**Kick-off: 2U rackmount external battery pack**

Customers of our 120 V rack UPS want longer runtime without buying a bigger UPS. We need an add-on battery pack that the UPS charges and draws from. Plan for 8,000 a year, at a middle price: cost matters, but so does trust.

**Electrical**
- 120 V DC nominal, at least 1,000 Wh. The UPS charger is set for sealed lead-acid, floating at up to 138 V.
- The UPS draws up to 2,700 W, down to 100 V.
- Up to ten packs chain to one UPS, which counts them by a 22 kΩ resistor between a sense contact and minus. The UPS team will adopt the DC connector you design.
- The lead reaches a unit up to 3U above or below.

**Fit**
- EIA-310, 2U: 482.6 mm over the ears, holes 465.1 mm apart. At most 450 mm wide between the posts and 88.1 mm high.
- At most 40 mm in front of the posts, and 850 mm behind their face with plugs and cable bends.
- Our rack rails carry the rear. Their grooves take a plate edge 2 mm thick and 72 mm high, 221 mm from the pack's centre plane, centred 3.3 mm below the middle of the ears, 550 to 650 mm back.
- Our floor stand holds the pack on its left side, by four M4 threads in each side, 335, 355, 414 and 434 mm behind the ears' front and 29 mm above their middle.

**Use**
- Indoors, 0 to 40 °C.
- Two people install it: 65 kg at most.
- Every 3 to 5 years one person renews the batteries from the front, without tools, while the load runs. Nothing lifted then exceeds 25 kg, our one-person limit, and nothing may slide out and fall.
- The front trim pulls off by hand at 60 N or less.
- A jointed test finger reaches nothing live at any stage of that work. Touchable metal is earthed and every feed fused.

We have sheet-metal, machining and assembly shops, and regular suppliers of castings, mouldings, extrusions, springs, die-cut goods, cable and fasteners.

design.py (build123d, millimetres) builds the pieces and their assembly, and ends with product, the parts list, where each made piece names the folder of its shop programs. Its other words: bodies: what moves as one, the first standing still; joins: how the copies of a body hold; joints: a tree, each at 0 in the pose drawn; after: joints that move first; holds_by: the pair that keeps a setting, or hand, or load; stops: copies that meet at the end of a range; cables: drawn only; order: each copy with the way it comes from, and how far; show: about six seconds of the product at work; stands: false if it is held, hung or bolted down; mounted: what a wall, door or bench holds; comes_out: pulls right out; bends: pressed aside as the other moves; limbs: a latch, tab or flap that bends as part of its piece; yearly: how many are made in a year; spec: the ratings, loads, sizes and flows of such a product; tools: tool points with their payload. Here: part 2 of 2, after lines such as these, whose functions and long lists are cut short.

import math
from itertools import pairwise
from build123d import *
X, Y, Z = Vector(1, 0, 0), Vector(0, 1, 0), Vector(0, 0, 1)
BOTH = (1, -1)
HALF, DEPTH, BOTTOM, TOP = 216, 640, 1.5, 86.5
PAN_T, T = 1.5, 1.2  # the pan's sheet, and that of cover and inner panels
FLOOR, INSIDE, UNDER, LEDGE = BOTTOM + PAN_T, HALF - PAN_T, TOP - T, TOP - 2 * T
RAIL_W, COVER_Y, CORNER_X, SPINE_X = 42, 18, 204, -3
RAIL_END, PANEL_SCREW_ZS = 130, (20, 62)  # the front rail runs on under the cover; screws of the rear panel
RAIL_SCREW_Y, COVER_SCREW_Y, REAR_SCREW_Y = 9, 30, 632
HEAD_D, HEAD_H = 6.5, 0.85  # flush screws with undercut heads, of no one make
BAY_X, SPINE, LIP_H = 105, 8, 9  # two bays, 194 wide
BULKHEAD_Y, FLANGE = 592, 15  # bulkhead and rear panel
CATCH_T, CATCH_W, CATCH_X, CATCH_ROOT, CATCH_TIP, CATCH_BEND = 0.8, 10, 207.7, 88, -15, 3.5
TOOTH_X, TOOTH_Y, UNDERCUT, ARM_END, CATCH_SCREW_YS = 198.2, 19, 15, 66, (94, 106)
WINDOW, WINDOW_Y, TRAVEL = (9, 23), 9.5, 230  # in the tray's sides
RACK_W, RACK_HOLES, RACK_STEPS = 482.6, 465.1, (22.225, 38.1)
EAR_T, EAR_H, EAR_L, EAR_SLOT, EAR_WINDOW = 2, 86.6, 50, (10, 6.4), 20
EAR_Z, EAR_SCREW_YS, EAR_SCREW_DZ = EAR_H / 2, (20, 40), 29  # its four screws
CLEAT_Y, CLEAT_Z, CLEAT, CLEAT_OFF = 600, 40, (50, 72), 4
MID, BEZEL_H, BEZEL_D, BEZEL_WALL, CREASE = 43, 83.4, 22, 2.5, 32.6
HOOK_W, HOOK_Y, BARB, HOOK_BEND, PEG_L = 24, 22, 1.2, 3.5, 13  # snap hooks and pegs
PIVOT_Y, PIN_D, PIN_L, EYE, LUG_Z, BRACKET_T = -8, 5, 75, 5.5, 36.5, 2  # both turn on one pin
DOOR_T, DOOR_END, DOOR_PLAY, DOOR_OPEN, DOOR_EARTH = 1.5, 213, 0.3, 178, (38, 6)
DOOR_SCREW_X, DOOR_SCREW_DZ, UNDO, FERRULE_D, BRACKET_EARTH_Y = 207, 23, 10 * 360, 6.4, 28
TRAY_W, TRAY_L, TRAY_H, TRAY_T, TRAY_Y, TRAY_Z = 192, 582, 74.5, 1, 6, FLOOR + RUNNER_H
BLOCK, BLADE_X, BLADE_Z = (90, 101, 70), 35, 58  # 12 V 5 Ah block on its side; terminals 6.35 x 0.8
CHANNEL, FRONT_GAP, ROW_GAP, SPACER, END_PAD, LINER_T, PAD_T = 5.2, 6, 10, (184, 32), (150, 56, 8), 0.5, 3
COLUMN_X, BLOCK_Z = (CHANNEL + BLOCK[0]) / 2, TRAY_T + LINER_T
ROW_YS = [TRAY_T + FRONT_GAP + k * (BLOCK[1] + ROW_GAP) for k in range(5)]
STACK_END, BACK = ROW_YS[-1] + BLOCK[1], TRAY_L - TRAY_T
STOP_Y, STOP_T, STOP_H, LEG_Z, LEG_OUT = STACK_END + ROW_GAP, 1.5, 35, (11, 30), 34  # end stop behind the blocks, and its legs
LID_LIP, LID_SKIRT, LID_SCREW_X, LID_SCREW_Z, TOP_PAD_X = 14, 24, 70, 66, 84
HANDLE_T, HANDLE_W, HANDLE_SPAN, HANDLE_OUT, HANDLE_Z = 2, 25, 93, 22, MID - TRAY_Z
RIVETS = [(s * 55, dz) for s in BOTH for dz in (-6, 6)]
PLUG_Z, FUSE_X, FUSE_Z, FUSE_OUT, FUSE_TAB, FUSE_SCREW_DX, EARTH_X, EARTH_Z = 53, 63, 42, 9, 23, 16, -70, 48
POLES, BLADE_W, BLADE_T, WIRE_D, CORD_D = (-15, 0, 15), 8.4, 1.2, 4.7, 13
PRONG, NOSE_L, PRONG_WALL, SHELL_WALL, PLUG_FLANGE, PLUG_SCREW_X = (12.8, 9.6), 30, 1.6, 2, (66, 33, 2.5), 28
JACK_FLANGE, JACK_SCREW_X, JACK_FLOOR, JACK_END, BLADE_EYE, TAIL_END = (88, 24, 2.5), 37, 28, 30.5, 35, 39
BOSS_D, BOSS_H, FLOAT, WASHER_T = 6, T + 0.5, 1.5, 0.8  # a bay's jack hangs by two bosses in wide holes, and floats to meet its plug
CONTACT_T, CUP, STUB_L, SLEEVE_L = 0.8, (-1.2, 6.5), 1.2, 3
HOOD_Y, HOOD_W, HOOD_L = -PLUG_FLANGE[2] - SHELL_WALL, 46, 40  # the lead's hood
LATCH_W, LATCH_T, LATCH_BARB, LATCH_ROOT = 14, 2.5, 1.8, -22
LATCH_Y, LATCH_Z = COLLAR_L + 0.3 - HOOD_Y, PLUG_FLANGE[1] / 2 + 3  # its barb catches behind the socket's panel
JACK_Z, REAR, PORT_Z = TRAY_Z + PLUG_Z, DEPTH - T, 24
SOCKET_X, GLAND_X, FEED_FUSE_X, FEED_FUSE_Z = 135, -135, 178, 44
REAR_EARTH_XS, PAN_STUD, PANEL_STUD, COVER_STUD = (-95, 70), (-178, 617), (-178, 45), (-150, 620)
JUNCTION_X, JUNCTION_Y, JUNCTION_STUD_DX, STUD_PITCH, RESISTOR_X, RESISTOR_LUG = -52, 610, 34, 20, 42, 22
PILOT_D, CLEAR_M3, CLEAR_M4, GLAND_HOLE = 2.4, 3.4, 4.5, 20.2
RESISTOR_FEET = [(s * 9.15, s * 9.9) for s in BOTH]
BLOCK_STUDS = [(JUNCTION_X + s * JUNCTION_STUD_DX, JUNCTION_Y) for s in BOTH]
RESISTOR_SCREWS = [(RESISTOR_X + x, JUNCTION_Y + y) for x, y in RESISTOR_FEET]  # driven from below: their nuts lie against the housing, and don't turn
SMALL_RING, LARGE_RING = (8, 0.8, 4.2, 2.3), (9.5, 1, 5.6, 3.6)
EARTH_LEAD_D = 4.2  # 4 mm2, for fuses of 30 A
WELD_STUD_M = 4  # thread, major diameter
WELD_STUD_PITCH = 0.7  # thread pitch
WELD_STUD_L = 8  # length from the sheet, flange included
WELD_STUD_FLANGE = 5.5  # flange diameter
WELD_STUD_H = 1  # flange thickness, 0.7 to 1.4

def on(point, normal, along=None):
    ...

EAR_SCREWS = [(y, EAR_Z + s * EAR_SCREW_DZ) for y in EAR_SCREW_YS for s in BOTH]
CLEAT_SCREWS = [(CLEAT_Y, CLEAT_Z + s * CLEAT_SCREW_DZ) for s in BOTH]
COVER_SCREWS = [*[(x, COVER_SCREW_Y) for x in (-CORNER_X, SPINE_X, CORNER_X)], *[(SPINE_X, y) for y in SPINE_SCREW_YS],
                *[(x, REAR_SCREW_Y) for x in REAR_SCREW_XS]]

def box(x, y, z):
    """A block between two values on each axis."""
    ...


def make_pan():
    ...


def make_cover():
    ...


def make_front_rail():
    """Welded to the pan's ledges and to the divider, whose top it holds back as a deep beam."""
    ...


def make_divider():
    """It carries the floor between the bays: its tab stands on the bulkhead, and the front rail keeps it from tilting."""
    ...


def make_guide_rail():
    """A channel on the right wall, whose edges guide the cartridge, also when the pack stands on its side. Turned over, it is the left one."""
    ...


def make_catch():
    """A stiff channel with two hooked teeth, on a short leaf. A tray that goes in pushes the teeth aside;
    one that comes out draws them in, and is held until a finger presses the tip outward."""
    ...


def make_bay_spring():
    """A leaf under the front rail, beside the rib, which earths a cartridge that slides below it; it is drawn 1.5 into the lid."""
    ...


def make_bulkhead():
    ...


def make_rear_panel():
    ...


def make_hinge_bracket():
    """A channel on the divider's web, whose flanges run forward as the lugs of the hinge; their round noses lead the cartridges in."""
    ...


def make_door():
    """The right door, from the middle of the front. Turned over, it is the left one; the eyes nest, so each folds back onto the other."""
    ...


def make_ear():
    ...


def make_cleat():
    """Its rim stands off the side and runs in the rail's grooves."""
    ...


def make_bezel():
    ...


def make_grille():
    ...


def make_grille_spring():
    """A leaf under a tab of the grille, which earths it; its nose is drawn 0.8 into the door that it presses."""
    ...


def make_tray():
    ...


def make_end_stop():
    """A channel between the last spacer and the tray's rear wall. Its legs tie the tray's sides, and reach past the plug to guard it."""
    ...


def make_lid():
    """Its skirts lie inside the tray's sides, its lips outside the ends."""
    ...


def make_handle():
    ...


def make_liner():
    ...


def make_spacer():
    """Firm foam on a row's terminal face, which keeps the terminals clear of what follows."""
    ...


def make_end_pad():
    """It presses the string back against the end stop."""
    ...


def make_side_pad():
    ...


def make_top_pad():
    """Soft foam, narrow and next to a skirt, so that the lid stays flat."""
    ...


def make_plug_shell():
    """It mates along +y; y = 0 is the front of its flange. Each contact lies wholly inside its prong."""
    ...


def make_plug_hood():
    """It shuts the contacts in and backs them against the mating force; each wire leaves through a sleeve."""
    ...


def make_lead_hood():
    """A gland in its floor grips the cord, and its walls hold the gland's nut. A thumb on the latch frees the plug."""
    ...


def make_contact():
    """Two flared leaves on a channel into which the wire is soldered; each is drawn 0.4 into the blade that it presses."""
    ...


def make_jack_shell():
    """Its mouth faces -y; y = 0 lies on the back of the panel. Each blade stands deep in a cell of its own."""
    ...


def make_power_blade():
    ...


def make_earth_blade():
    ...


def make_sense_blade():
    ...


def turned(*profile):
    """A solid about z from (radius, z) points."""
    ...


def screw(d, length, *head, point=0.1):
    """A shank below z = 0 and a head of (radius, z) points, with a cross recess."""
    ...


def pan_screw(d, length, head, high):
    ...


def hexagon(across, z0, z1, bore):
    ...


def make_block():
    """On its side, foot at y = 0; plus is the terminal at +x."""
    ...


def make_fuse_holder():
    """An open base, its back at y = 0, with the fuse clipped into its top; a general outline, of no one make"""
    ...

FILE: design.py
def make_junction_block():
    """Three upright studs with their nuts between barriers: minus, sense and plus; a general outline, of no one make"""
    with BuildPart() as block:
        add([box((-28, 28), (-10, 10), (0, 11)), box((-39, 39), (-10, 10), (0, 6))])
        add([box((s * STUD_PITCH / 2 - 1, s * STUD_PITCH / 2 + 1), (-10, 10), (11, 24)) for s in BOTH])
        with Locations([(k * STUD_PITCH, 0, 11) for k in (-1, 0, 1)]):
            add([Solid.make_cylinder(2.5, 12), hexagon(8, 6, 10, 4), Solid.make_cylinder(5, 6)])
        with GridLocations(2 * JUNCTION_STUD_DX, 0, 2, 1):
            Hole(CLEAR_M4 / 2)
    return block.part

def make_resistor():
    """In an aluminium housing with two feet on a diagonal."""
    with BuildPart() as resistor:
        add(box((-13.65, 13.65), (-7, 7), (0, 14.6)))
        add(box((-RESISTOR_LUG - 2, RESISTOR_LUG + 2), (-1, 1), (6.3, 8.3)))
        with BuildSketch(), Locations(RESISTOR_FEET):
            Rectangle(9, 8)
            Circle(1.6, mode=Mode.SUBTRACT)
        extrude(amount=2)
    return resistor.part


def lock_nut(d, across, high, total):
    return hexagon(across, 0, high, d) + turned((d / 2, high), (0.47 * across, high), (0.4 * across, total), (d / 2, total))


def make_ring_terminal(ring_d, t, barrel_d, bore):
    with BuildPart() as terminal:
        with BuildSketch():
            Circle(ring_d / 2)
            Rectangle(8.1, barrel_d - 0.8, align=(Align.MIN, Align.CENTER))
            Circle(2.15, mode=Mode.SUBTRACT)
        extrude(amount=t)
        with BuildSketch(Plane.YZ.offset(7.5)), Locations((0, barrel_d / 2)):
            Circle(barrel_d / 2)
            Circle(bore / 2, mode=Mode.SUBTRACT)
        extrude(amount=6.2)
    return terminal.part


def make_weld_stud_stud():
    up = (Align.CENTER, Align.CENTER, Align.MIN)
    with BuildPart() as stud:
        Cylinder(WELD_STUD_FLANGE / 2, WELD_STUD_H, align=up)
        chamfer(stud.edges().group_by(Axis.Z)[-1], 0.25 * WELD_STUD_H)
        Cylinder(WELD_STUD_M / 2 - 0.33 * WELD_STUD_PITCH, 2, align=up)  # plain neck, where the rolled thread runs out
        with Locations((0, 0, 2)):
            Cylinder(WELD_STUD_M / 2, WELD_STUD_L - 2, align=up)  # the thread, at its major diameter
        chamfer(stud.edges().group_by(Axis.Z)[-1], 0.6 * WELD_STUD_PITCH)
    return stud.part


def make_gland():
    with BuildPart() as gland:
        add(turned((CORD_D / 2, -8), (10, -8), (10, 0), (12, 0), (12, 19), (8, 27), (CORD_D / 2, 27)))
        add([hexagon(25, 0, 6.5, 20), hexagon(25, 7.5, 17, 20)])
    return gland.part


def at(point, normal, along=None):
    """Where a screw stands whose head looks along normal."""
    return Location(on(point, normal, along))


# Places
BAYS = [Location((s * BAY_X, TRAY_Y, TRAY_Z)) for s in BOTH]  # right, left
HANDS = [Location((0, 0, MID), (0, turn, 0)) for turn in (0, 180)]  # a piece for the right side, and the same turned over for the left
LEAD_PLUG = Location((60, DEPTH + 160, PLUG_FLANGE[1] / 2), (0, 0, -90))
LEAD_HOOD = LEAD_PLUG * Pos(0, HOOD_Y, 0)
LEAD_RING = Location((-190, DEPTH + 200, 0), (0, 0, 180))
PLUGS = [*[bay * Pos(0, BACK, PLUG_Z) for bay in BAYS], LEAD_PLUG]
JACKS = [*[Location((s * BAY_X, BULKHEAD_Y + T, JACK_Z)) for s in BOTH], Location((SOCKET_X, REAR, PORT_Z), (0, 0, 180))]
GLANDS = [(at((GLAND_X, DEPTH, PORT_Z), Y), T), (LEAD_HOOD * at((0, -HOOD_L, 0), -Y), SHELL_WALL)]  # each with the wall that it sits in
# A fuse for each string, one for the expansion socket and one for the lead
FUSES = [*[(bay * Pos(FUSE_X, BACK, FUSE_Z), TRAY_T) for bay in BAYS], *[(Location((s * FEED_FUSE_X, BULKHEAD_Y + T, FEED_FUSE_Z), (0, 0, 180)), T) for s in BOTH]]
# Earth points on bare metal. Screws: trays, doors, hinge bracket and lead; studs: pan, rear panel and cover
EARTHS = [
    *[bay * at((EARTH_X, BACK, EARTH_Z), -Y) for bay in BAYS], *[hand * at((DOOR_EARTH[0], 0, DOOR_EARTH[1]), -Y, -X) for hand in HANDS],
    at((SPINE - T - BRACKET_T, BRACKET_EARTH_Y, MID), -X, Z - Y), at((REAR_EARTH_XS[0], DEPTH, PORT_Z), Y, Z),
    Location((*PAN_STUD, FLOOR)), at((PANEL_STUD[0], REAR, PANEL_STUD[1]), -Y, Z), at((*COVER_STUD, UNDER - WELD_STUD_H), -Z, X),
]
SPARE_EARTH = at((REAR_EARTH_XS[1], DEPTH, PORT_Z), Y)
SECOND_RINGS = {4: -90, 6: 90}  # bracket and pan have a second ring, turned so far
# Large rings: at both ends of the earth lead, and on the studs of pan and rear panel, where two wires of 2.5 mm2 share a barrel
RING_SIZES = [LARGE_RING if k in (5, 6, 7, 11) else SMALL_RING for k in range(len(EARTHS) + len(SECOND_RINGS) + 1)]
RING_TOPS = [earth * Pos(0, 0, 0.5 + size[1]) for earth, size in zip(EARTHS, RING_SIZES)]
RINGS = [*[earth * Pos(0, 0, 0.5) for earth in EARTHS], *[RING_TOPS[k] * Rot(0, 0, turn) for k, turn in SECOND_RINGS.items()], LEAD_RING]
EARTH_TOPS = [top * Pos(0, 0, SMALL_RING[1] * (k in SECOND_RINGS)) for k, top in enumerate(RING_TOPS)]

if __name__ == "__main__":
    guide, catch, door, ear, cleat = make_guide_rail(), make_catch(), make_door(), make_ear(), make_cleat()
    bay_spring = make_bay_spring()
    tray, end_stop, lid, handle = make_tray(), make_end_stop(), make_lid(), make_handle()
    liner, spacer, end_pad, side_pad, top_pad, block = make_liner(), make_spacer(), make_end_pad(), make_side_pad(), make_top_pad(), make_block()
    plug, plug_hood, contact = make_plug_shell(), make_plug_hood(), make_contact()
    jack, power_blade, earth_blade = make_jack_shell(), make_power_blade(), make_earth_blade()
    holder, fuse = make_fuse_holder(), Solid.make_cylinder(5.15, 38, Plane((0, 0, -19)))
    ring, large_ring = make_ring_terminal(*SMALL_RING), make_ring_terminal(*LARGE_RING)
    gland, gland_nut = make_gland(), hexagon(26, -6, 0, 20)
    flush_screw, resistor_screw = (screw(3, length, (1.5, -HEAD_H), (HEAD_D / 2 - HEAD_H, -HEAD_H), (HEAD_D / 2, 0)) for length in (6, 10))
    hinge_pin = Solid.make_cylinder(PIN_D / 2, PIN_L, Plane((0, 0, -PIN_L / 2)))  # without its knurl
    door_screw = screw(3, 11, (1.5, 0), (4, 0), (4, 3.5), (3.5, 4), point=0.4)
    ferrule = turned((1.55, -1.4), (FERRULE_D / 2, -1.4), (FERRULE_D / 2, 0), (4, 0), (4, 5), (1.55, 5))  # its inside, where the screw floats, is undrawn
    side_screw, earth_screw, earth_nut = pan_screw(4, 6, 8, 3.1), pan_screw(4, 5, 8, 3.1), hexagon(7, 0, 3.2, 4)
    earth_stud, block_stud = Solid.make_cylinder(2, 10), Solid.make_cylinder(2, 15)
    block_nut, resistor_nut = lock_nut(4, 7, 3.2, 5), lock_nut(3, 5.5, 2.4, 4)
    clinch_nut = turned((1.5, -0.9), (2.1, -0.9), (2.1, 0), (3.15, 0), (3.15, 1.5), (1.5, 1.5))
    short_screw, plug_screw = pan_screw(3, 5, 5.6, 2.4), pan_screw(3, 8, 5.6, 2.4)
    tapping_screw, hood_screw = pan_screw(2.9, 9.5, 5.5, 2.4), pan_screw(2.9, 13, 5.5, 2.4)
    grip = HANDLE_T + TRAY_T
    rivet = turned((0, -grip - 1.8), (1.6, -grip - 1.3), (2.6, -grip), (1.5, -grip), (1.5, 0), (2.6, 0), (1.6, 1.3), (0, 1.8))
    washer = turned((2.15, 0), (4, 0), (4, 0.5), (2.15, 0.5))
    wide_washer = turned((1.6, 0), (6, 0), (6, WASHER_T), (1.6, WASHER_T))

    assembly = Compound(children=[
        Location() * make_pan(),  # Pan-1
        Location() * make_cover(),  # Cover-1
        Location() * make_front_rail(),  # Front rail-1
        Location() * make_divider(),  # Divider-1
        *[hand * guide for hand in HANDS],  # Guide rail
        *[hand * catch for hand in HANDS],  # Catch
        *[Location((s * (BAY_X + 71.5), 0, LEDGE)) * bay_spring for s in BOTH],  # Bay spring
        Location((0, BULKHEAD_Y, 0)) * make_bulkhead(),  # Bulkhead-1
        Location((0, REAR, 0)) * make_rear_panel(),  # Rear panel-1
        Location((0, 0, MID)) * make_hinge_bracket(),  # Hinge bracket-1
        *[hand * door for hand in HANDS],  # Door
        *[Location((s * HALF, 0, EAR_Z), (0, 90 - 90 * s, 0)) * ear for s in BOTH],  # Ear
        *[Location((s * HALF, CLEAT_Y, CLEAT_Z), (0, 90 - 90 * s, 0)) * cleat for s in BOTH],  # Cleat
        Location((0, 0, MID)) * make_bezel(),  # Bezel-1
        Location((0, 0, MID)) * make_grille(),  # Grille-1
        Location((0, 0, MID)) * make_grille_spring(),  # Grille spring-1
        *[bay * tray for bay in BAYS],  # Tray
        *[bay * end_stop for bay in BAYS],  # End stop
        *[bay * lid for bay in BAYS],  # Lid
        *[bay * Pos(0, 0, HANDLE_Z) * handle for bay in BAYS],  # Handle

        *[bay * Pos(s * COLUMN_X, (STACK_END + 3) / 2, TRAY_T) * liner for bay in BAYS for s in BOTH],  # Liner
        *[bay * at((0, y + BLOCK[1], BLOCK_Z + SPACER[1] / 2), Y) * spacer for bay in BAYS for y in ROW_YS],  # Spacer
        *[bay * at((0, TRAY_T, 3 + END_PAD[1] / 2), Y) * end_pad for bay in BAYS],  # End pad
        *[bay * at((s * (TRAY_W / 2 - TRAY_T), (ROW_YS[0] + STACK_END) / 2, 14), -s * X, Z) * side_pad for bay in BAYS for s in BOTH],  # Side pad
        *[bay * Pos(s * TOP_PAD_X, (ROW_YS[0] + STACK_END) / 2, TRAY_H - TRAY_T - PAD_T) * top_pad for bay in BAYS for s in BOTH],  # Top pad
        *[bay * Pos(s * COLUMN_X, y, BLOCK_Z) * block for bay in BAYS for y in ROW_YS for s in BOTH],  # Battery block
        *[place * plug for place in PLUGS],  # Plug shell
        *[place * Pos(0, -PLUG_FLANGE[2], 0) * plug_hood for place in PLUGS],  # Plug hood
        LEAD_HOOD * make_lead_hood(),  # Lead hood-1
        *[place * Pos(x, 0, 0) * contact for place in PLUGS for x in POLES],  # Contact
        *[place * jack for place in JACKS],  # Jack shell
        *[place * Pos(x, 0, 0) * power_blade for place in JACKS for x in POLES[::2]],  # Power blade
        *[place * earth_blade for place in JACKS[:2]],  # Earth blade
        JACKS[2] * make_sense_blade(),  # Sense blade-1
        *[place * holder for place, _ in FUSES],  # Fuse holder
        *[place * at((0, -FUSE_OUT, 11), X) * fuse for place, _ in FUSES],  # Fuse

        Location((JUNCTION_X, JUNCTION_Y, FLOOR)) * make_junction_block(),  # Junction block-1
        Location((RESISTOR_X, JUNCTION_Y, FLOOR)) * make_resistor(),  # Sense resistor-1
        *[place * gland for place, _ in GLANDS],  # Gland
        *[place * Pos(0, 0, -wall) * gland_nut for place, wall in GLANDS],  # Gland nut
        *[place * Pos(0, 0, -wall) * earth_stud for place, wall in zip(EARTHS[6:], (PAN_T, T))],  # Earth stud
        EARTHS[8] * Pos(0, 0, -WELD_STUD_H) * make_weld_stud_stud(),  # Weld stud-1
        *[place * washer for place in [*EARTHS, SPARE_EARTH]],  # Toothed washer
        *[place * ring for place, size in zip(RINGS, RING_SIZES) if size == SMALL_RING],  # Ring terminal
        *[place * large_ring for place, size in zip(RINGS, RING_SIZES) if size == LARGE_RING],  # Large ring terminal
        *[place * earth_screw for place in [*EARTH_TOPS[:6], SPARE_EARTH * Pos(0, 0, 0.5)]],  # Earth screw
        *[place * earth_nut for place in EARTH_TOPS[6:]],  # Earth nut
        *[Location((s * CORNER_X, RAIL_SCREW_Y, UNDER)) * flush_screw for s in BOTH],  # Flush screw
        *[Location((x, y, TOP)) * flush_screw for x, y in COVER_SCREWS],  # Flush screw
        *[at((s * HALF, REAR_SCREW_Y, z), s * X) * flush_screw for s in BOTH for z in PANEL_SCREW_ZS],  # Flush screw
        *[at((s * (HALF + EAR_T), y, z), s * X) * side_screw for s in BOTH for y, z in EAR_SCREWS + CLEAT_SCREWS],  # Side screw
        *[hand * at((CATCH_X + CATCH_T + T, y, 0), X) * clinch_nut for hand in HANDS for y in CATCH_SCREW_YS],  # Catch nut
        *[hand * at((CATCH_X, y, 0), -X) * short_screw for hand in HANDS for y in CATCH_SCREW_YS],  # Catch screw
        Location((0, PIVOT_Y, MID)) * hinge_pin,  # Hinge pin-1
        *[at((s * DOOR_SCREW_X, 0, MID + k * DOOR_SCREW_DZ), -Y) * ferrule for s in BOTH for k in BOTH],  # Screw ferrule
        *[at((s * DOOR_SCREW_X, -5, MID + k * DOOR_SCREW_DZ), -Y) * door_screw for s in BOTH for k in BOTH],  # Door screw
        *[bay * at((s * LID_SCREW_X, y, LID_SCREW_Z), way) * short_screw for bay in BAYS for y, way in ((-TRAY_T, -Y), (TRAY_L + TRAY_T, Y)) for s in BOTH],  # Lid screw
        *[bay * at((x, -HANDLE_T, HANDLE_Z + dz), -Y) * rivet for bay in BAYS for x, dz in RIVETS],  # Rivet
        *[place * at((s * PLUG_SCREW_X, HOOD_Y, 0), -Y) * plug_screw for place in PLUGS[:2] for s in BOTH],  # Plug screw
        *[LEAD_PLUG * at((s * PLUG_SCREW_X, 0, 0), Y) * hood_screw for s in BOTH],  # Hood screw
        *[place * at((s * JACK_SCREW_X, -BOSS_H, 0), -Y) * wide_washer for place in JACKS for s in BOTH],  # Jack washer
        *[place * at((s * JACK_SCREW_X, -BOSS_H - WASHER_T, 0), -Y) * tapping_screw for place in JACKS for s in BOTH],  # Jack screw
        *[place * at((s * FUSE_SCREW_DX, wall, 0), Y) * tapping_screw for place, wall in FUSES for s in BOTH],  # Holder screw
        *[Location((*stud, BOTTOM)) * block_stud for stud in BLOCK_STUDS],  # Block stud
        *[Location((*stud, FLOOR + 6)) * block_nut for stud in BLOCK_STUDS],  # Block nut
        *[at((x, y, BOTTOM), -Z) * resistor_screw for x, y in RESISTOR_SCREWS],  # Resistor screw
        *[Location((x, y, FLOOR + 2)) * resistor_nut for x, y in RESISTOR_SCREWS],  # Resistor nut
    ])


def spot(place, *point):
    return tuple((place * Pos(point)).position)


def barrel(ring):
    """Two points on the way out of a ring terminal."""
    return [spot(RINGS[ring], x, 0, RING_SIZES[ring][2] / 2) for x in (11, 20)]


def wire(body, colour, place, *points, d=WIRE_D):
    """A wire along straight runs with rounded corners."""
    points = [(place * Pos(p)).position for p in points]
    through = []
    for k, (a, b) in enumerate(pairwise(points)):
        way, ease = (b - a).normalized(), min(5, 0.4 * (b - a).length)
        through += [[body, a + way * ease * (k > 0), way], [body, b - way * ease * (k < len(points) - 2), way]]
    return {"d": d, "finish": f"{colour} rubber", "through": through}


def cartridge_wires(body, bay):
    """The string runs forward through the left column and back through the right one, then through the fuse."""
    near, far, tip = COLUMN_X - BLADE_X, COLUMN_X + BLADE_X, BLOCK_Z + BLADE_Z - 5
    gaps = [y + BLOCK[1] + 5.6 for y in ROW_YS]
    last, lane, tab, over, under = gaps[-1], STOP_Y + 4, (BACK - FUSE_OUT, FUSE_Z + 18), FUSE_Z + 25, PLUG_Z - 11
    fuse_in, fuse_out, bend, eye = FUSE_X + FUSE_TAB, FUSE_X - FUSE_TAB, EARTH_X + 24, (BACK - 0.5 - SMALL_RING[2] / 2, EARTH_Z)
    minus, earth, plus = ([(x, lane, PLUG_Z), (x, BACK + CUP[0] + 3, PLUG_Z)] for x in POLES)
    jumpers = [[(s * far, a, tip), (s * far, a, z), (0, a, z), (0, b, z + 10), (s * near, b, z + 10), (s * near, b, tip)]
               for a, b in pairwise(gaps) for s, z in ((-1, 41), (1, 36))]
    jumpers.append([(-near, gaps[0], tip), (-near, gaps[0], 49), (near, gaps[0], 49), (near, gaps[0], tip)])
    return [
        *[wire(body, "blue", bay, *points) for points in jumpers],
        wire(body, "black", bay, (-far, last, tip), (-far, last, under), (-far + 15, lane, under), (POLES[0], lane, under), *minus),
        wire(body, "red", bay, (far, last, tip), (far, last, tip - 8), (far - 10, last, tip - 8), (far - 10, last, over), (fuse_in, tab[0], over), (fuse_in, *tab)),
        wire(body, "red", bay, (fuse_out, *tab), (fuse_out, tab[0], over), (POLES[2], lane, over), *plus),
        wire(body, "green", bay, (EARTH_X + 11, *eye), (bend, *eye), (bend, lane, over), (0, lane, over), *earth, d=3.5),
    ]


def harness():
    """Both jacks and the sense resistor meet at the junction block; the lead and the expansion socket take their plus from it through a fuse each."""
    def run(colour, *points, d=WIRE_D):
        return wire("chassis", colour, Location(), *points, d=d)

    def eye(jack, pole):
        return spot(JACKS[jack], POLES[pole], BLADE_EYE, 0)

    def to_stud(pole, dx, dy, y, z):
        """Along a lane at y and z, then down beside a stud."""
        x, lug = JUNCTION_X + (pole - 1) * STUD_PITCH, FLOOR + 14
        turn = [(x + dx, y, z)] * (y != JUNCTION_Y + dy)
        return [*turn, (x + dx, JUNCTION_Y + dy, z), (x + dx, JUNCTION_Y + dy, lug), (x + dx / 2, JUNCTION_Y + dy / 2, lug)]

    def tab(fuse, s):
        return [spot(FUSES[fuse][0], s * FUSE_TAB, -FUSE_OUT, z) for z in (18, 24)]

    def core(pole):
        """Where a core leaves the cord, across it."""
        return POLES[pole] / 6, -1.2 if POLES[pole] else 3

    wires, front, back = [], BULKHEAD_Y + 5, JUNCTION_Y + 8
    for jack, pole, z in ((0, 0, 51), (0, 2, 41), (1, 0, 70), (1, 2, 65)):
        x, y, _ = eye(jack, pole)
        wires.append(run("red" if pole else "black", eye(jack, pole), (x, y, z), *to_stud(pole, 2.6 * BOTH[jack], 8, y, z)))
    for fuse, s, start in ((2, 1, [eye(2, 2), (*eye(2, 2)[:2], 35), (eye(2, 2)[0], back, 35)]), (3, -1, [(GLAND_X - 2.5, y, PORT_Z - 1.2) for y in (REAR - 5, back)])):
        inner, outer, (_, y, z) = tab(fuse, s), tab(fuse, -s), start[-1]
        x, lane = inner[0][:2]  # over the jack, then down, to pass below the lids' legs
        wires.append(run("red", inner[0], (x, lane, 74), (s * 50, lane, 74), (s * 50, lane, 60), *to_stud(2, 2.6 * s, -FUSE_OUT + 1.2, lane, 60)[-3:]))
        wires.append(run("red", *start, (s * 188, y, z), (s * 188, back, z + 12), (s * 188, back, outer[1][2]), *outer[::-1]))
    for pole, colour, d, z in ((0, "black", WIRE_D, 43), (1, "white", 2.5, 38.5)):
        x, y, _ = eye(2, pole)
        low, (dx, dz) = 10 + 5 * pole, core(pole)
        wires.append(run(colour, eye(2, pole), (x, y, low), (90 + 6 * pole, front, low), (90 + 6 * pole, front, z), *to_stud(pole, 2.6, -8, front, z), d=d))
        y, z = JUNCTION_Y - 8 + 16 * pole, 32
        wires.append(run(colour, (GLAND_X - dx, REAR - 5, PORT_Z + dz), (GLAND_X - dx, y, PORT_Z + dz), (GLAND_X + 25, y - 8 * pole, z), *to_stud(pole, -2.6, -8, y - 8 * pole, z), d=d))
        x, z = RESISTOR_X + BOTH[pole] * RESISTOR_LUG, 42 - 3 * pole
        wires.append(run("white", (x, JUNCTION_Y, FLOOR + 7.3), (x, JUNCTION_Y, z), *to_stud(pole, 7, 4, JUNCTION_Y, z), d=2))
    for pole, (colour, d) in enumerate((("black", WIRE_D), ("white", 2.5), ("red", WIRE_D))):
        x, z = core(pole)
        fan = [(x, HOOD_Y - HOOD_L + y, z) for y in (6, 13)]
        wires.append(wire("chassis", colour, LEAD_PLUG, *fan, (POLES[pole], HOOD_Y - 9, 0), (POLES[pole], CUP[0] + 3, 0), d=d))

    pan, panel, cover, second = barrel(6), barrel(7), barrel(8), barrel(10)
    for jack, z in enumerate((46, 41)):
        x, y, _ = eye(jack, 1)
        wires.append(run("green", eye(jack, 1), (x, y, z), (-150 + 4 * jack, y, z), (-150 + 4 * jack, y - 5, 12), *pan[::-1], d=3.5))
    wires.append(run("green", *second, (PAN_STUD[0] - 12, REAR - 5, 20), (PAN_STUD[0] - 12, REAR - 5, 68), *panel[::-1], d=3.5))
    for s, side, ring in zip(BOTH, SIDES, (4, 9)):  # each door's wire lies slack behind the hinge pin
        start, end = barrel(2 + (s < 0)), barrel(ring)
        loop = [["chassis", (0, -3, MID + s * 15), s * Z], ["chassis", (-2, 8, MID + s * 29), Y], ["chassis", end[0], Vector(end[0]) - Vector(end[1])]]
        wires.append({"d": 3, "finish": "green rubber", "through": [*[[f"{side} door", point, -s * X] for point in start], *loop]})

    # The cover's wire has a loop, so that the cover can be laid back while it is connected
    x, y, z = cover[0]
    bond = [*[(point, Z) for point in panel], ((PANEL_STUD[0] + 12, REAR - 6, z - 5), X), ((x + 55, REAR - 6, z - 5), X), ((x + 67, y, z - 3), -Y),
            ((x + 55, y - 12, z), -X), *[(point, -X) for point in cover[::-1]]]
    # The lead lies in one coil; let out, it reaches the socket of the pack above or below
    gland, r = spot(GLANDS[1][0], 0, 0, 27), 4 * CORD_D
    x, y, z = GLAND_X + CORD_D, gland[1] + r, CORD_D / 2
    cord = [((GLAND_X, REAR - 5, PORT_Z), Y), ((GLAND_X, DEPTH + 35, PORT_Z), Y), ((x + r, y - r, PORT_Z + 2), Y), ((x + r, y, PORT_Z - 4), Y),
            ((x, y + r, z), -X), ((x - r, y, z), -Y), ((x, y - r, z), X), ((gland[0] - 8, *gland[1:]), X), (spot(GLANDS[1][0], 0, 0, -6), X)]
    lug = barrel(5)
    earth = [(lug[0], Z), ((-150, DEPTH + 12, 55), -X), ((-230, DEPTH + 80, EARTH_LEAD_D / 2), Y), ((-232, DEPTH + 165, EARTH_LEAD_D / 2), Y), (barrel(11)[0], X)]
    leads = ((3.5, "green rubber", bond), (CORD_D, "black rubber", cord), (EARTH_LEAD_D, "green rubber", earth))
    return wires + [{"d": d, "finish": finish, "through": [["chassis", *p] for p in points]} for d, finish, points in leads]


def copies(name, *numbers):
    return [f"{name}-{n}" for n in numbers]


def share(name, count, k):
    """The k-th set of so many copies."""
    return copies(name, *range(count * k + 1, count * (k + 1) + 1))


def put(names, way, travel=20):
    return {"put": names, "from": way, "travel": travel}


def made(material, finish, *names, **more):
    return {name: {"folder": name.lower().replace(" ", "_"), "material": material, "finish": finish, **more} for name in names}


def bought(what, material, finish, grams, **more):
    return {"bought": what, "material": material, "finish": finish, "grams": grams, **more}


def thread(d, pitch, start, end, male=True):
    return [{"male": male, "d": d, "pitch": pitch, "from": [0, 0, start], "to": [0, 0, end]}]


SIDES, BLACK, STEEL, ZINC_COATED = ("right", "left"), "#2b2b2c paint", "steel DC01", "galvanised steel DX51D"
CARTRIDGE = {"Tray": 1, "End stop": 1, "Lid": 1, "Handle": 1, "Liner": 2, "Spacer": 5, "End pad": 1, "Side pad": 2, "Top pad": 2, "Battery block": 10,
             "Plug shell": 1, "Plug hood": 1, "Contact": 3, "Plug screw": 2, "Fuse holder": 1, "Fuse": 1, "Holder screw": 2,
             "Toothed washer": 1, "Ring terminal": 1, "Earth screw": 1, "Lid screw": 4, "Rivet": 4}
EARTH_SET = ("Toothed washer", "Ring terminal", "Earth screw")
DOOR_SCREWS = [f"{side} {height} screw" for side in SIDES for height in ("upper", "lower")]
WAY_OUT, BEZEL_OFF = TRAY_L + LEG_OUT + 30, 720
HOOKS_IN = {f"{side} hook": HOOK_BEND for side in SIDES}
CENTRE_BLADES = ("Earth blade-1", "Earth blade-2", "Sense blade-1")
CAPTIVE = "floating captive panel screw M3 x 11, float 0.8, lead point, knurled head"
FUSED = "fuse holder with cartridge fuse 10 x 38, 30 A 300 V DC, 6.35 tabs"


def unlocked(side):
    return {"bezel": BEZEL_OFF, f"{side} upper screw": UNDO, f"{side} lower screw": UNDO}


def plug_steps(k, way):
    steps = [{"put": share("Plug shell", 1, k)}, put(share("Contact", 3, k), -way, 35), put(share("Plug hood", 1, k), -way)]
    return [{"group": f"plug {k + 1}", "steps": steps}]


def ring_copy(k):
    name = "Ring terminal" if RING_SIZES[k] == SMALL_RING else "Large ring terminal"
    return f"{name}-{RING_SIZES[:k + 1].count(RING_SIZES[k])}"


def earth_steps(k, way):
    second = [ring_copy(n) for n, earth in enumerate(SECOND_RINGS, len(EARTHS)) if earth == k]
    last = f"Earth screw-{k + 1}" if k < 6 else f"Earth nut-{k - 5}"
    return [put([name], way, 12) for name in (f"Toothed washer-{k + 1}", ring_copy(k), *second, last)]


def fuse_steps(k, way):
    return [put(share("Fuse holder", 1, k) + share("Fuse", 1, k), way), put(share("Holder screw", 2, k), -way)]


def cartridge_steps(k):
    def own(name):
        return share(name, CARTRIDGE[name], k)

    # The string is built on the bench: a row gets its spacer and its jumpers while its terminals lie open, then the next row is closed up
    rows = [step for row in range(5 * k, 5 * k + 5) for step in (put(share("Battery block", 2, row), Y), put(share("Spacer", 1, row), Y))]
    return [
        *plug_steps(k, Y),
        {"group": f"lid {k + 1}", "steps": [{"put": own("Lid")}, put(own("Top pad"), -Z)]},
        {"group": f"string {k + 1}", "steps": rows},
        {"group": f"cartridge {k + 1}", "steps": [
            {"put": own("Tray")}, {"put": own("End stop"), "path": [-Y * 3, Z * 80]}, put(own("Handle"), -Y), put(own("Rivet"), -Y),
            put([f"@plug {k + 1}"], -Y, 40), put(own("Plug screw"), -Y), *fuse_steps(k, -Y), *earth_steps(k, -Y),
            put(own("Liner"), Z, 80), put(own("Side pad"), Z, 80), put(own("End pad"), Y), put([f"@string {k + 1}"], Z, 80),
            put([f"@lid {k + 1}"], Z), put(own("Lid screw")[:2], -Y), put(own("Lid screw")[2:], Y)]},
        put([f"@cartridge {k + 1}"], -Y, WAY_OUT),
    ]

def jack_steps(k, way):
    """Its wires are soldered on and sleeved at the bench."""
    return [{"group": f"jack {k + 1}", "steps": [{"put": share("Jack shell", 1, k)}, put([*share("Power blade", 2, k), CENTRE_BLADES[k]], -way, 45)]},
            put([f"@jack {k + 1}"], way, 50), put(share("Jack washer", 2, k), -way), put(share("Jack screw", 2, k), -way)]


def door_steps(k):
    steps = [{"put": share("Door", 1, k)}, put(share("Screw ferrule", 2, k), -Y), put(share("Door screw", 2, k), -Y), *earth_steps(2 + k, -Y)]
    return [{"group": f"door {k + 1}", "steps": steps}, put([f"@door {k + 1}"], -Y, 40)]


product = {
    "name": "2U rack-mount external battery pack, 120 V DC",
    "yearly": 8000,
    "pieces": {
        **made(STEEL, BLACK, "Pan", "Cover", "Front rail", "Divider", "Guide rail", "Bulkhead", "Rear panel", "Hinge bracket", "Door", "Ear", "Cleat", "Handle"),
        **made("PC-ABS V0", "#333335 plastic", "Bezel"),
        **made(STEEL, "#47474a paint", "Grille"),
        **made(ZINC_COATED, "zinc steel", "Tray", "End stop", "Lid"),
        **made("stainless spring steel 301", "stainless steel", "Catch", "Bay spring", "Grille spring", flexible=True),
        **made("PC V0", "black plastic", "Liner"),
        **made("foam", "grey foam", "Spacer", "End pad", "Side pad", "Top pad"),
        **made("PC V0", "red plastic", "Plug shell", "Plug hood", "Lead hood"),
        **made("PBT-GF30 V0", "red plastic", "Jack shell"),
        **made("brass C260", "tin", "Contact", flexible=True),
        **made("copper", "tin", "Power blade", "Earth blade", "Sense blade", set=True),
        "Battery block": bought("sealed lead-acid battery 12 V 5 Ah, 90 x 70 x 101, 6.35 tabs", "ABS V0", "dark grey plastic", 1950),
        "Fuse holder": bought(FUSED, "PBT-GF30 V0", "black plastic", 20),
        "Fuse": bought(FUSED, "ceramic", "white", 8),
        "Junction block": bought("stud terminal block, 3 poles M5, 600 V 60 A", "PBT-GF30 V0", "black plastic", 55),
        "Sense resistor": bought("chassis resistor 22k 25 W, aluminium housing", "aluminium 6063-T6", "gold", 14),
        "Gland": bought("cable gland M20 x 1.5, cable 7 to 13 mm, nylon", "PA6", "black plastic", 13, threads=thread(20, 1.5, 0, -8)),
        "Gland nut": bought("locknut M20 x 1.5, nylon", "PA6", "black plastic", 2, threads=thread(20, 1.5, 0, -6, False)),
        "Toothed washer": bought("toothed lock washer DIN 6797 A 4.3", "spring steel", "zinc steel", 0.2),
        "Ring terminal": bought("crimp ring terminal M4, bare, 1.5-2.5 mm2", "copper", "tin", 0.9),
        "Large ring terminal": bought("crimp ring terminal M4, bare, 4-6 mm2", "copper", "tin", 1.5),
        "Flush screw": bought("countersunk screw M3 x 6, undercut head, cross recess", "steel", "blackened steel", 0.5, threads=thread(3, 0.5, -HEAD_H, -6)),
        "Resistor screw": bought("countersunk screw M3 x 10, undercut head, cross recess", "steel", "blackened steel", 0.7, threads=thread(3, 0.5, -HEAD_H, -10)),

        "Hinge pin": bought("solid hinge pin 5 x 75, knurled at one end", "steel", "zinc steel", 11.5),
        "Weld stud": bought("weld stud M4 x 8, ISO 13918 PT, steel 4.8, copper plated", "mild steel S235", "copper plated steel", 0.73, threads=thread(4, 0.7, 2, 8)),
        "Jack washer": bought("penny washer M3, 12 x 0.8, zinc steel", "mild steel", "zinc steel", 0.65),
        "Screw ferrule": bought(CAPTIVE, "steel", "nickel", 1.4),
        "Door screw": bought(CAPTIVE, "steel", "nickel", 2, threads=thread(3, 0.5, -5.5, -11)),
        "Earth stud": {"bought": "STUD M4x10"}, "Earth nut": {"bought": "ISO4032 M4"}, "Earth screw": {"bought": "ISO7045 M4x5"},
        "Block stud": {"bought": "STUD M4x15"}, "Block nut": {"bought": "ISO10511 M4"},
        "Resistor nut": {"bought": "ISO10511 M3"},
        "Side screw": {"bought": "ISO7045 M4x6", "finish": "blackened steel"}, "Lid screw": {"bought": "ISO7045 M3x5"},
        "Rivet": {"bought": f"RIVET 3x{HANDLE_T + TRAY_T}"},
        "Catch nut": {"bought": "CLINCH M3"}, "Catch screw": {"bought": "ISO7045 M3x5"}, "Plug screw": {"bought": "ISO7045 M3x8"},
        "Hood screw": {"bought": "TAPPING 2.9x13"}, "Jack screw": {"bought": "TAPPING 2.9x9.5"}, "Holder screw": {"bought": "TAPPING 2.9x9.5"},
    },
    "bodies": {
        "chassis": ["Pan-1"],  # with the jacks, which float on their bosses, and the lead, which is free to move
        "bezel": ["Bezel-1", "Grille-1", "Grille spring-1"],
        **{f"{side} door": share("Door", 1, k) + share("Screw ferrule", 2, k) + [f"{name}-{3 + k}" for name in EARTH_SET] for k, side in enumerate(SIDES)},
        **{name: share("Door screw", 1, k) for k, name in enumerate(DOOR_SCREWS)},
        **{f"{side} cartridge": [copy for name, count in CARTRIDGE.items() for copy in share(name, count, k)] for k, side in enumerate(SIDES)},
    },
    "joins": [
        *[[name, "Pan-1", "weld"] for name in ("Guide rail-1", "Guide rail-2", "Divider-1", "Bulkhead-1", "Front rail-1")],  # spot welds
        *[[name, "Divider-1", "weld"] for name in ("Bulkhead-1", "Hinge bracket-1", "Front rail-1")],
        *[[f"End stop-{k}", f"Tray-{k}", "weld"] for k in (1, 2)], ["Weld stud-1", "Cover-1", "weld"],
        *[[f"Bay spring-{k}", "Front rail-1", "weld"] for k in (1, 2)], ["Grille spring-1", "Grille-1", "weld"],
        *[[name, "Pan-1", "press"] for name in ["Earth stud-1", *copies("Block stud", 1, 2)]],
        *[[name, f"Guide rail-{k + 1}", "press"] for k in range(2) for name in share("Catch nut", 2, k)],
        ["Hinge pin-1", "Hinge bracket-1", "press"], ["Earth stud-2", "Rear panel-1", "press"], ["Grille-1", "Bezel-1", "snap"],
        *[[name, f"Door-{k + 1}", "press"] for k in range(2) for name in share("Screw ferrule", 2, k)],
        *[[name, f"Jack shell-{k + 1}", "stake"] for k, centre in enumerate(CENTRE_BLADES) for name in [*share("Power blade", 2, k), centre]],
        *[[name, f"Tray-{k + 1}", "glue"] for k in range(2) for name in share("Liner", 2, k) + share("Side pad", 2, k) + share("End pad", 1, k)],  # adhesive backs
        *[[name, f"Lid-{k + 1}", "glue"] for k in range(2) for name in share("Top pad", 2, k)],
        *[[f"Spacer-{row + 1}", name, "glue"] for row in range(10) for name in share("Battery block", 2, row)],
    ],
    "limbs": [
        *[{"name": f"{side} hook", "of": "Bezel-1", "box": [[min(s * 211, s * HALF), 0.5, -HOOK_W], [max(s * 211, s * HALF), HOOK_Y + 8, HOOK_W]],
           "at": [s * (INSIDE - 1.55), 0.5, 0], "axis": s * Z, "range": [0, HOOK_BEND]} for s, side in zip(BOTH, SIDES)],
        *[{"name": f"{side} catch", "of": f"Catch-{k}", "box": [[TOOTH_X - 1, CATCH_TIP - 1, -CATCH_W], [INSIDE, CATCH_ROOT - 0.5, CATCH_W]],
           "at": [s * (CATCH_X + CATCH_T / 2), CATCH_ROOT - 0.5, MID], "axis": s * Z, "range": [0, CATCH_BEND]} for k, s, side in zip((1, 2), BOTH, SIDES)],
        {"name": "plug latch", "of": "Lead hood-1", "box": [[-LATCH_W, LATCH_ROOT + 1.5, LATCH_Z - 0.5], [LATCH_W, LATCH_Y + 7, LATCH_Z + 7]],
         "at": spot(LEAD_HOOD, 0, LATCH_ROOT + 1.5, LATCH_Z + LATCH_T / 2), "axis": Y, "range": [0, 4]},
    ],
    "joints": [
        {"name": "bezel", "type": "slide", "on": "chassis", "moves": "bezel", "at": [0, 0, MID], "axis": -Y, "range": [0, BEZEL_OFF], "comes_out": True, "after": HOOKS_IN},
        *[{"name": f"{side} door", "type": "hinge", "on": "chassis", "moves": f"{side} door", "at": [0, PIVOT_Y, MID], "axis": -s * Z,
           "range": [0, DOOR_OPEN], "holds_by": "hand", "after": unlocked(side)} for s, side in zip(BOTH, SIDES)],
        # A captive screw comes out of its thread in the pan's jamb, but stays on its door, so its joint stands on the door
        *[{"name": f"{side} {height} screw", "type": "screw", "on": f"{side} door", "moves": f"{side} {height} screw",
           "at": [s * DOOR_SCREW_X, 0, MID + k * DOOR_SCREW_DZ], "axis": -Y, "pitch": 0.5, "range": [0, UNDO], "comes_out": True, "after": {"bezel": BEZEL_OFF}}
          for s, side in zip(BOTH, SIDES) for k, height in zip(BOTH, ("upper", "lower"))],
        # Let go, the catch drops into the tray's second window and stops it after TRAVEL; pressed again, it lets the cartridge come straight out
        *[{"name": f"{side} cartridge", "type": "slide", "on": "chassis", "moves": f"{side} cartridge", "at": [s * BAY_X, TRAY_Y, TRAY_Z], "axis": -Y,
           "range": [0, WAY_OUT], "comes_out": True, "after": unlocked(side) | {f"{side} door": DOOR_OPEN, f"{side} catch": CATCH_BEND}} for s, side in zip(BOTH, SIDES)],
    ],
    "stops": [
        *[{"joint": f"{side} cartridge", "at": 0, "between": [f"Tray-{k}", "Bulkhead-1"]} for k, side in enumerate(SIDES, 1)],
        *[{"joint": f"{side} door", "at": 0, "between": [f"Door-{k}", "Pan-1"]} for k, side in enumerate(SIDES, 1)],
        *[{"joint": f"{side} door", "at": DOOR_OPEN, "between": copies("Door screw", 1, 3)[::s]} for s, side in zip(BOTH, SIDES)],  # knob on knob
        {"joint": "bezel", "at": 0, "between": ["Bezel-1", "Pan-1"]},
    ],
    "bends": [
        *[[f"Contact-{3 * k + n}", mate] for k in range(2) for n, mate in enumerate((f"Power blade-{2 * k + 1}", CENTRE_BLADES[k], f"Power blade-{2 * k + 2}"), 1)],
        *[[f"Catch-{k}", f"{name}-{k}"] for k in (1, 2) for name in ("Tray", "End stop")],
        *[[f"Bay spring-{k}", f"Lid-{k}"] for k in (1, 2)], ["Grille spring-1", "Door-1"],
    ],
    # Power wires are 6 mm2, and the cord has two such cores and one for sense. Earth wires are 2.5 mm2, the doors' 1.5 and the earth lead 4.
    # Wires end in insulated flag receptacles at blocks and fuses and in ring lugs at the studs, which are left undrawn
    "cables": [*[w for side, bay in zip(SIDES, BAYS) for w in cartridge_wires(f"{side} cartridge", bay)], *harness()],
    "order": [
        {"put": ["Pan-1"]}, put(["Earth stud-1", *copies("Block stud", 1, 2)], -Z),
        *[step for k, s in enumerate(BOTH) for step in (
            {"group": f"guide {k + 1}", "steps": [{"put": share("Guide rail", 1, k)}, put(share("Catch nut", 2, k), s * X)]}, put([f"@guide {k + 1}"], -s * X))],
        {"group": "divider", "steps": [{"put": ["Divider-1"]}, {"put": ["Hinge bracket-1"], "path": [-X * 1.4, -Y * 50]}]},
        {"group": "front rail", "steps": [{"put": ["Front rail-1"]}, put(copies("Bay spring", 1, 2), -Z)]},
        put(["@divider"], Z, 90), put(["Bulkhead-1"], Z, 90), put(["@front rail"], Z), put(copies("Flush screw", 1, 2), Z),
        *[put(names, -s * X) for k, s in enumerate(BOTH) for names in (share("Catch", 1, k), share("Catch screw", 2, k))], *earth_steps(4, -X),
        # The wiring space is fitted out while its top and rear are open
        *earth_steps(6, Z), put(copies("Resistor screw", 1, 2), -Z), put(["Junction block-1", "Sense resistor-1"], Z, 90),
        put(copies("Block nut", 1, 2) + copies("Resistor nut", 1, 2), Z),
        *jack_steps(0, Y), *jack_steps(1, Y), *fuse_steps(2, Y), *fuse_steps(3, Y),
        {"group": "rear panel", "steps": [
            {"put": ["Rear panel-1"]}, put(["Earth stud-2"], Y), *earth_steps(7, -Y), *jack_steps(2, -Y), put(["Gland-1"], Y), put(["Gland nut-1"], -Y),
            *earth_steps(5, Y), put(["Toothed washer-10"], Y), put(["Earth screw-7"], Y)]},
        put(["@rear panel"], Y, 50), put(copies("Flush screw", 12, 13), X), put(copies("Flush screw", 14, 15), -X),
        {"group": "cover", "steps": [{"put": ["Cover-1"]}, put(["Weld stud-1"], -Z), *earth_steps(8, -Z)]},
        put(["@cover"], Z), put(copies("Flush screw", *range(3, len(COVER_SCREWS) + 3)), Z),
        *[step for k, s in enumerate(BOTH) for step in (put(share("Ear", 1, k) + share("Cleat", 1, k), s * X), put(share("Side screw", 6, k), s * X))],
        {"group": "lead hood", "steps": [{"put": ["Lead hood-1"]}, put(["Gland nut-2"], X, 45), put(["Gland-2"], -X)]},
        *plug_steps(2, X), {"group": "lead plug", "steps": [{"put": ["@plug 3"]}, put(["@lead hood"], -X), put(copies("Hood screw", 1, 2), X)]},
        put(["@lead plug"], Z), put(["Large ring terminal-4"], Z),
        *cartridge_steps(0), *cartridge_steps(1), *door_steps(0), *door_steps(1), put(["Hinge pin-1"], Z, PIN_L + 5),
        {"group": "grille", "steps": [{"put": ["Grille-1"]}, put(["Grille spring-1"], -Z)]},
        {"group": "bezel", "steps": [{"put": ["Bezel-1"]}, put(["@grille"], -Y)]}, put(["@bezel"], -Y, 50),
    ],
    "show": [
        {"move": HOOKS_IN, "seconds": 0.3}, {"move": {"bezel": TRAVEL + 100}, "seconds": 1},
        {"move": {"right upper screw": UNDO, "right lower screw": UNDO}, "seconds": 0.8}, {"move": {"right door": DOOR_OPEN}, "seconds": 1},
        {"move": {"right catch": CATCH_BEND}, "seconds": 0.3}, {"move": {"right cartridge": TRAVEL}, "seconds": 1.4}, {"move": {"right catch": 0}, "seconds": 0.2},
        {"move": {"right catch": CATCH_BEND}, "seconds": 0.2}, {"move": {"right cartridge": 0}, "seconds": 1.1}, {"move": {"right catch": 0}, "seconds": 0.2},
        {"move": {"right door": 0}, "seconds": 0.8},
    ],
    "stands": False,
    "mounted": ["Ear-1", "Ear-2"],  # the cleats also rest in the rack's rails, and bear half the weight
    "spec": {
        "size": [RACK_W, None, EAR_H], "grams": 56400, "volts": 120, "watts": 2700,
        "mates": [["Ear-1", "rack 19 2U"]],
        # The bezel is pulled off and the door opened first, and the left cartridge has a door, screws and a catch of its own
        "swap": {"pull": -Y, "grip": "Handle-1", "release": "right catch", "tools": False, "undo": ["Door screw-1", "Door screw-2"]},
        "amps": {"Power blade-1": 28, "Contact-1": 28},
        "live": {name: 138 for name in copies("Power blade", *range(1, 7)) + copies("Contact", 1, 3, 4, 6, 7, 8, 9) + copies("Fuse", 1, 2, 3, 4) + ["Sense blade-1"]},
    },
}
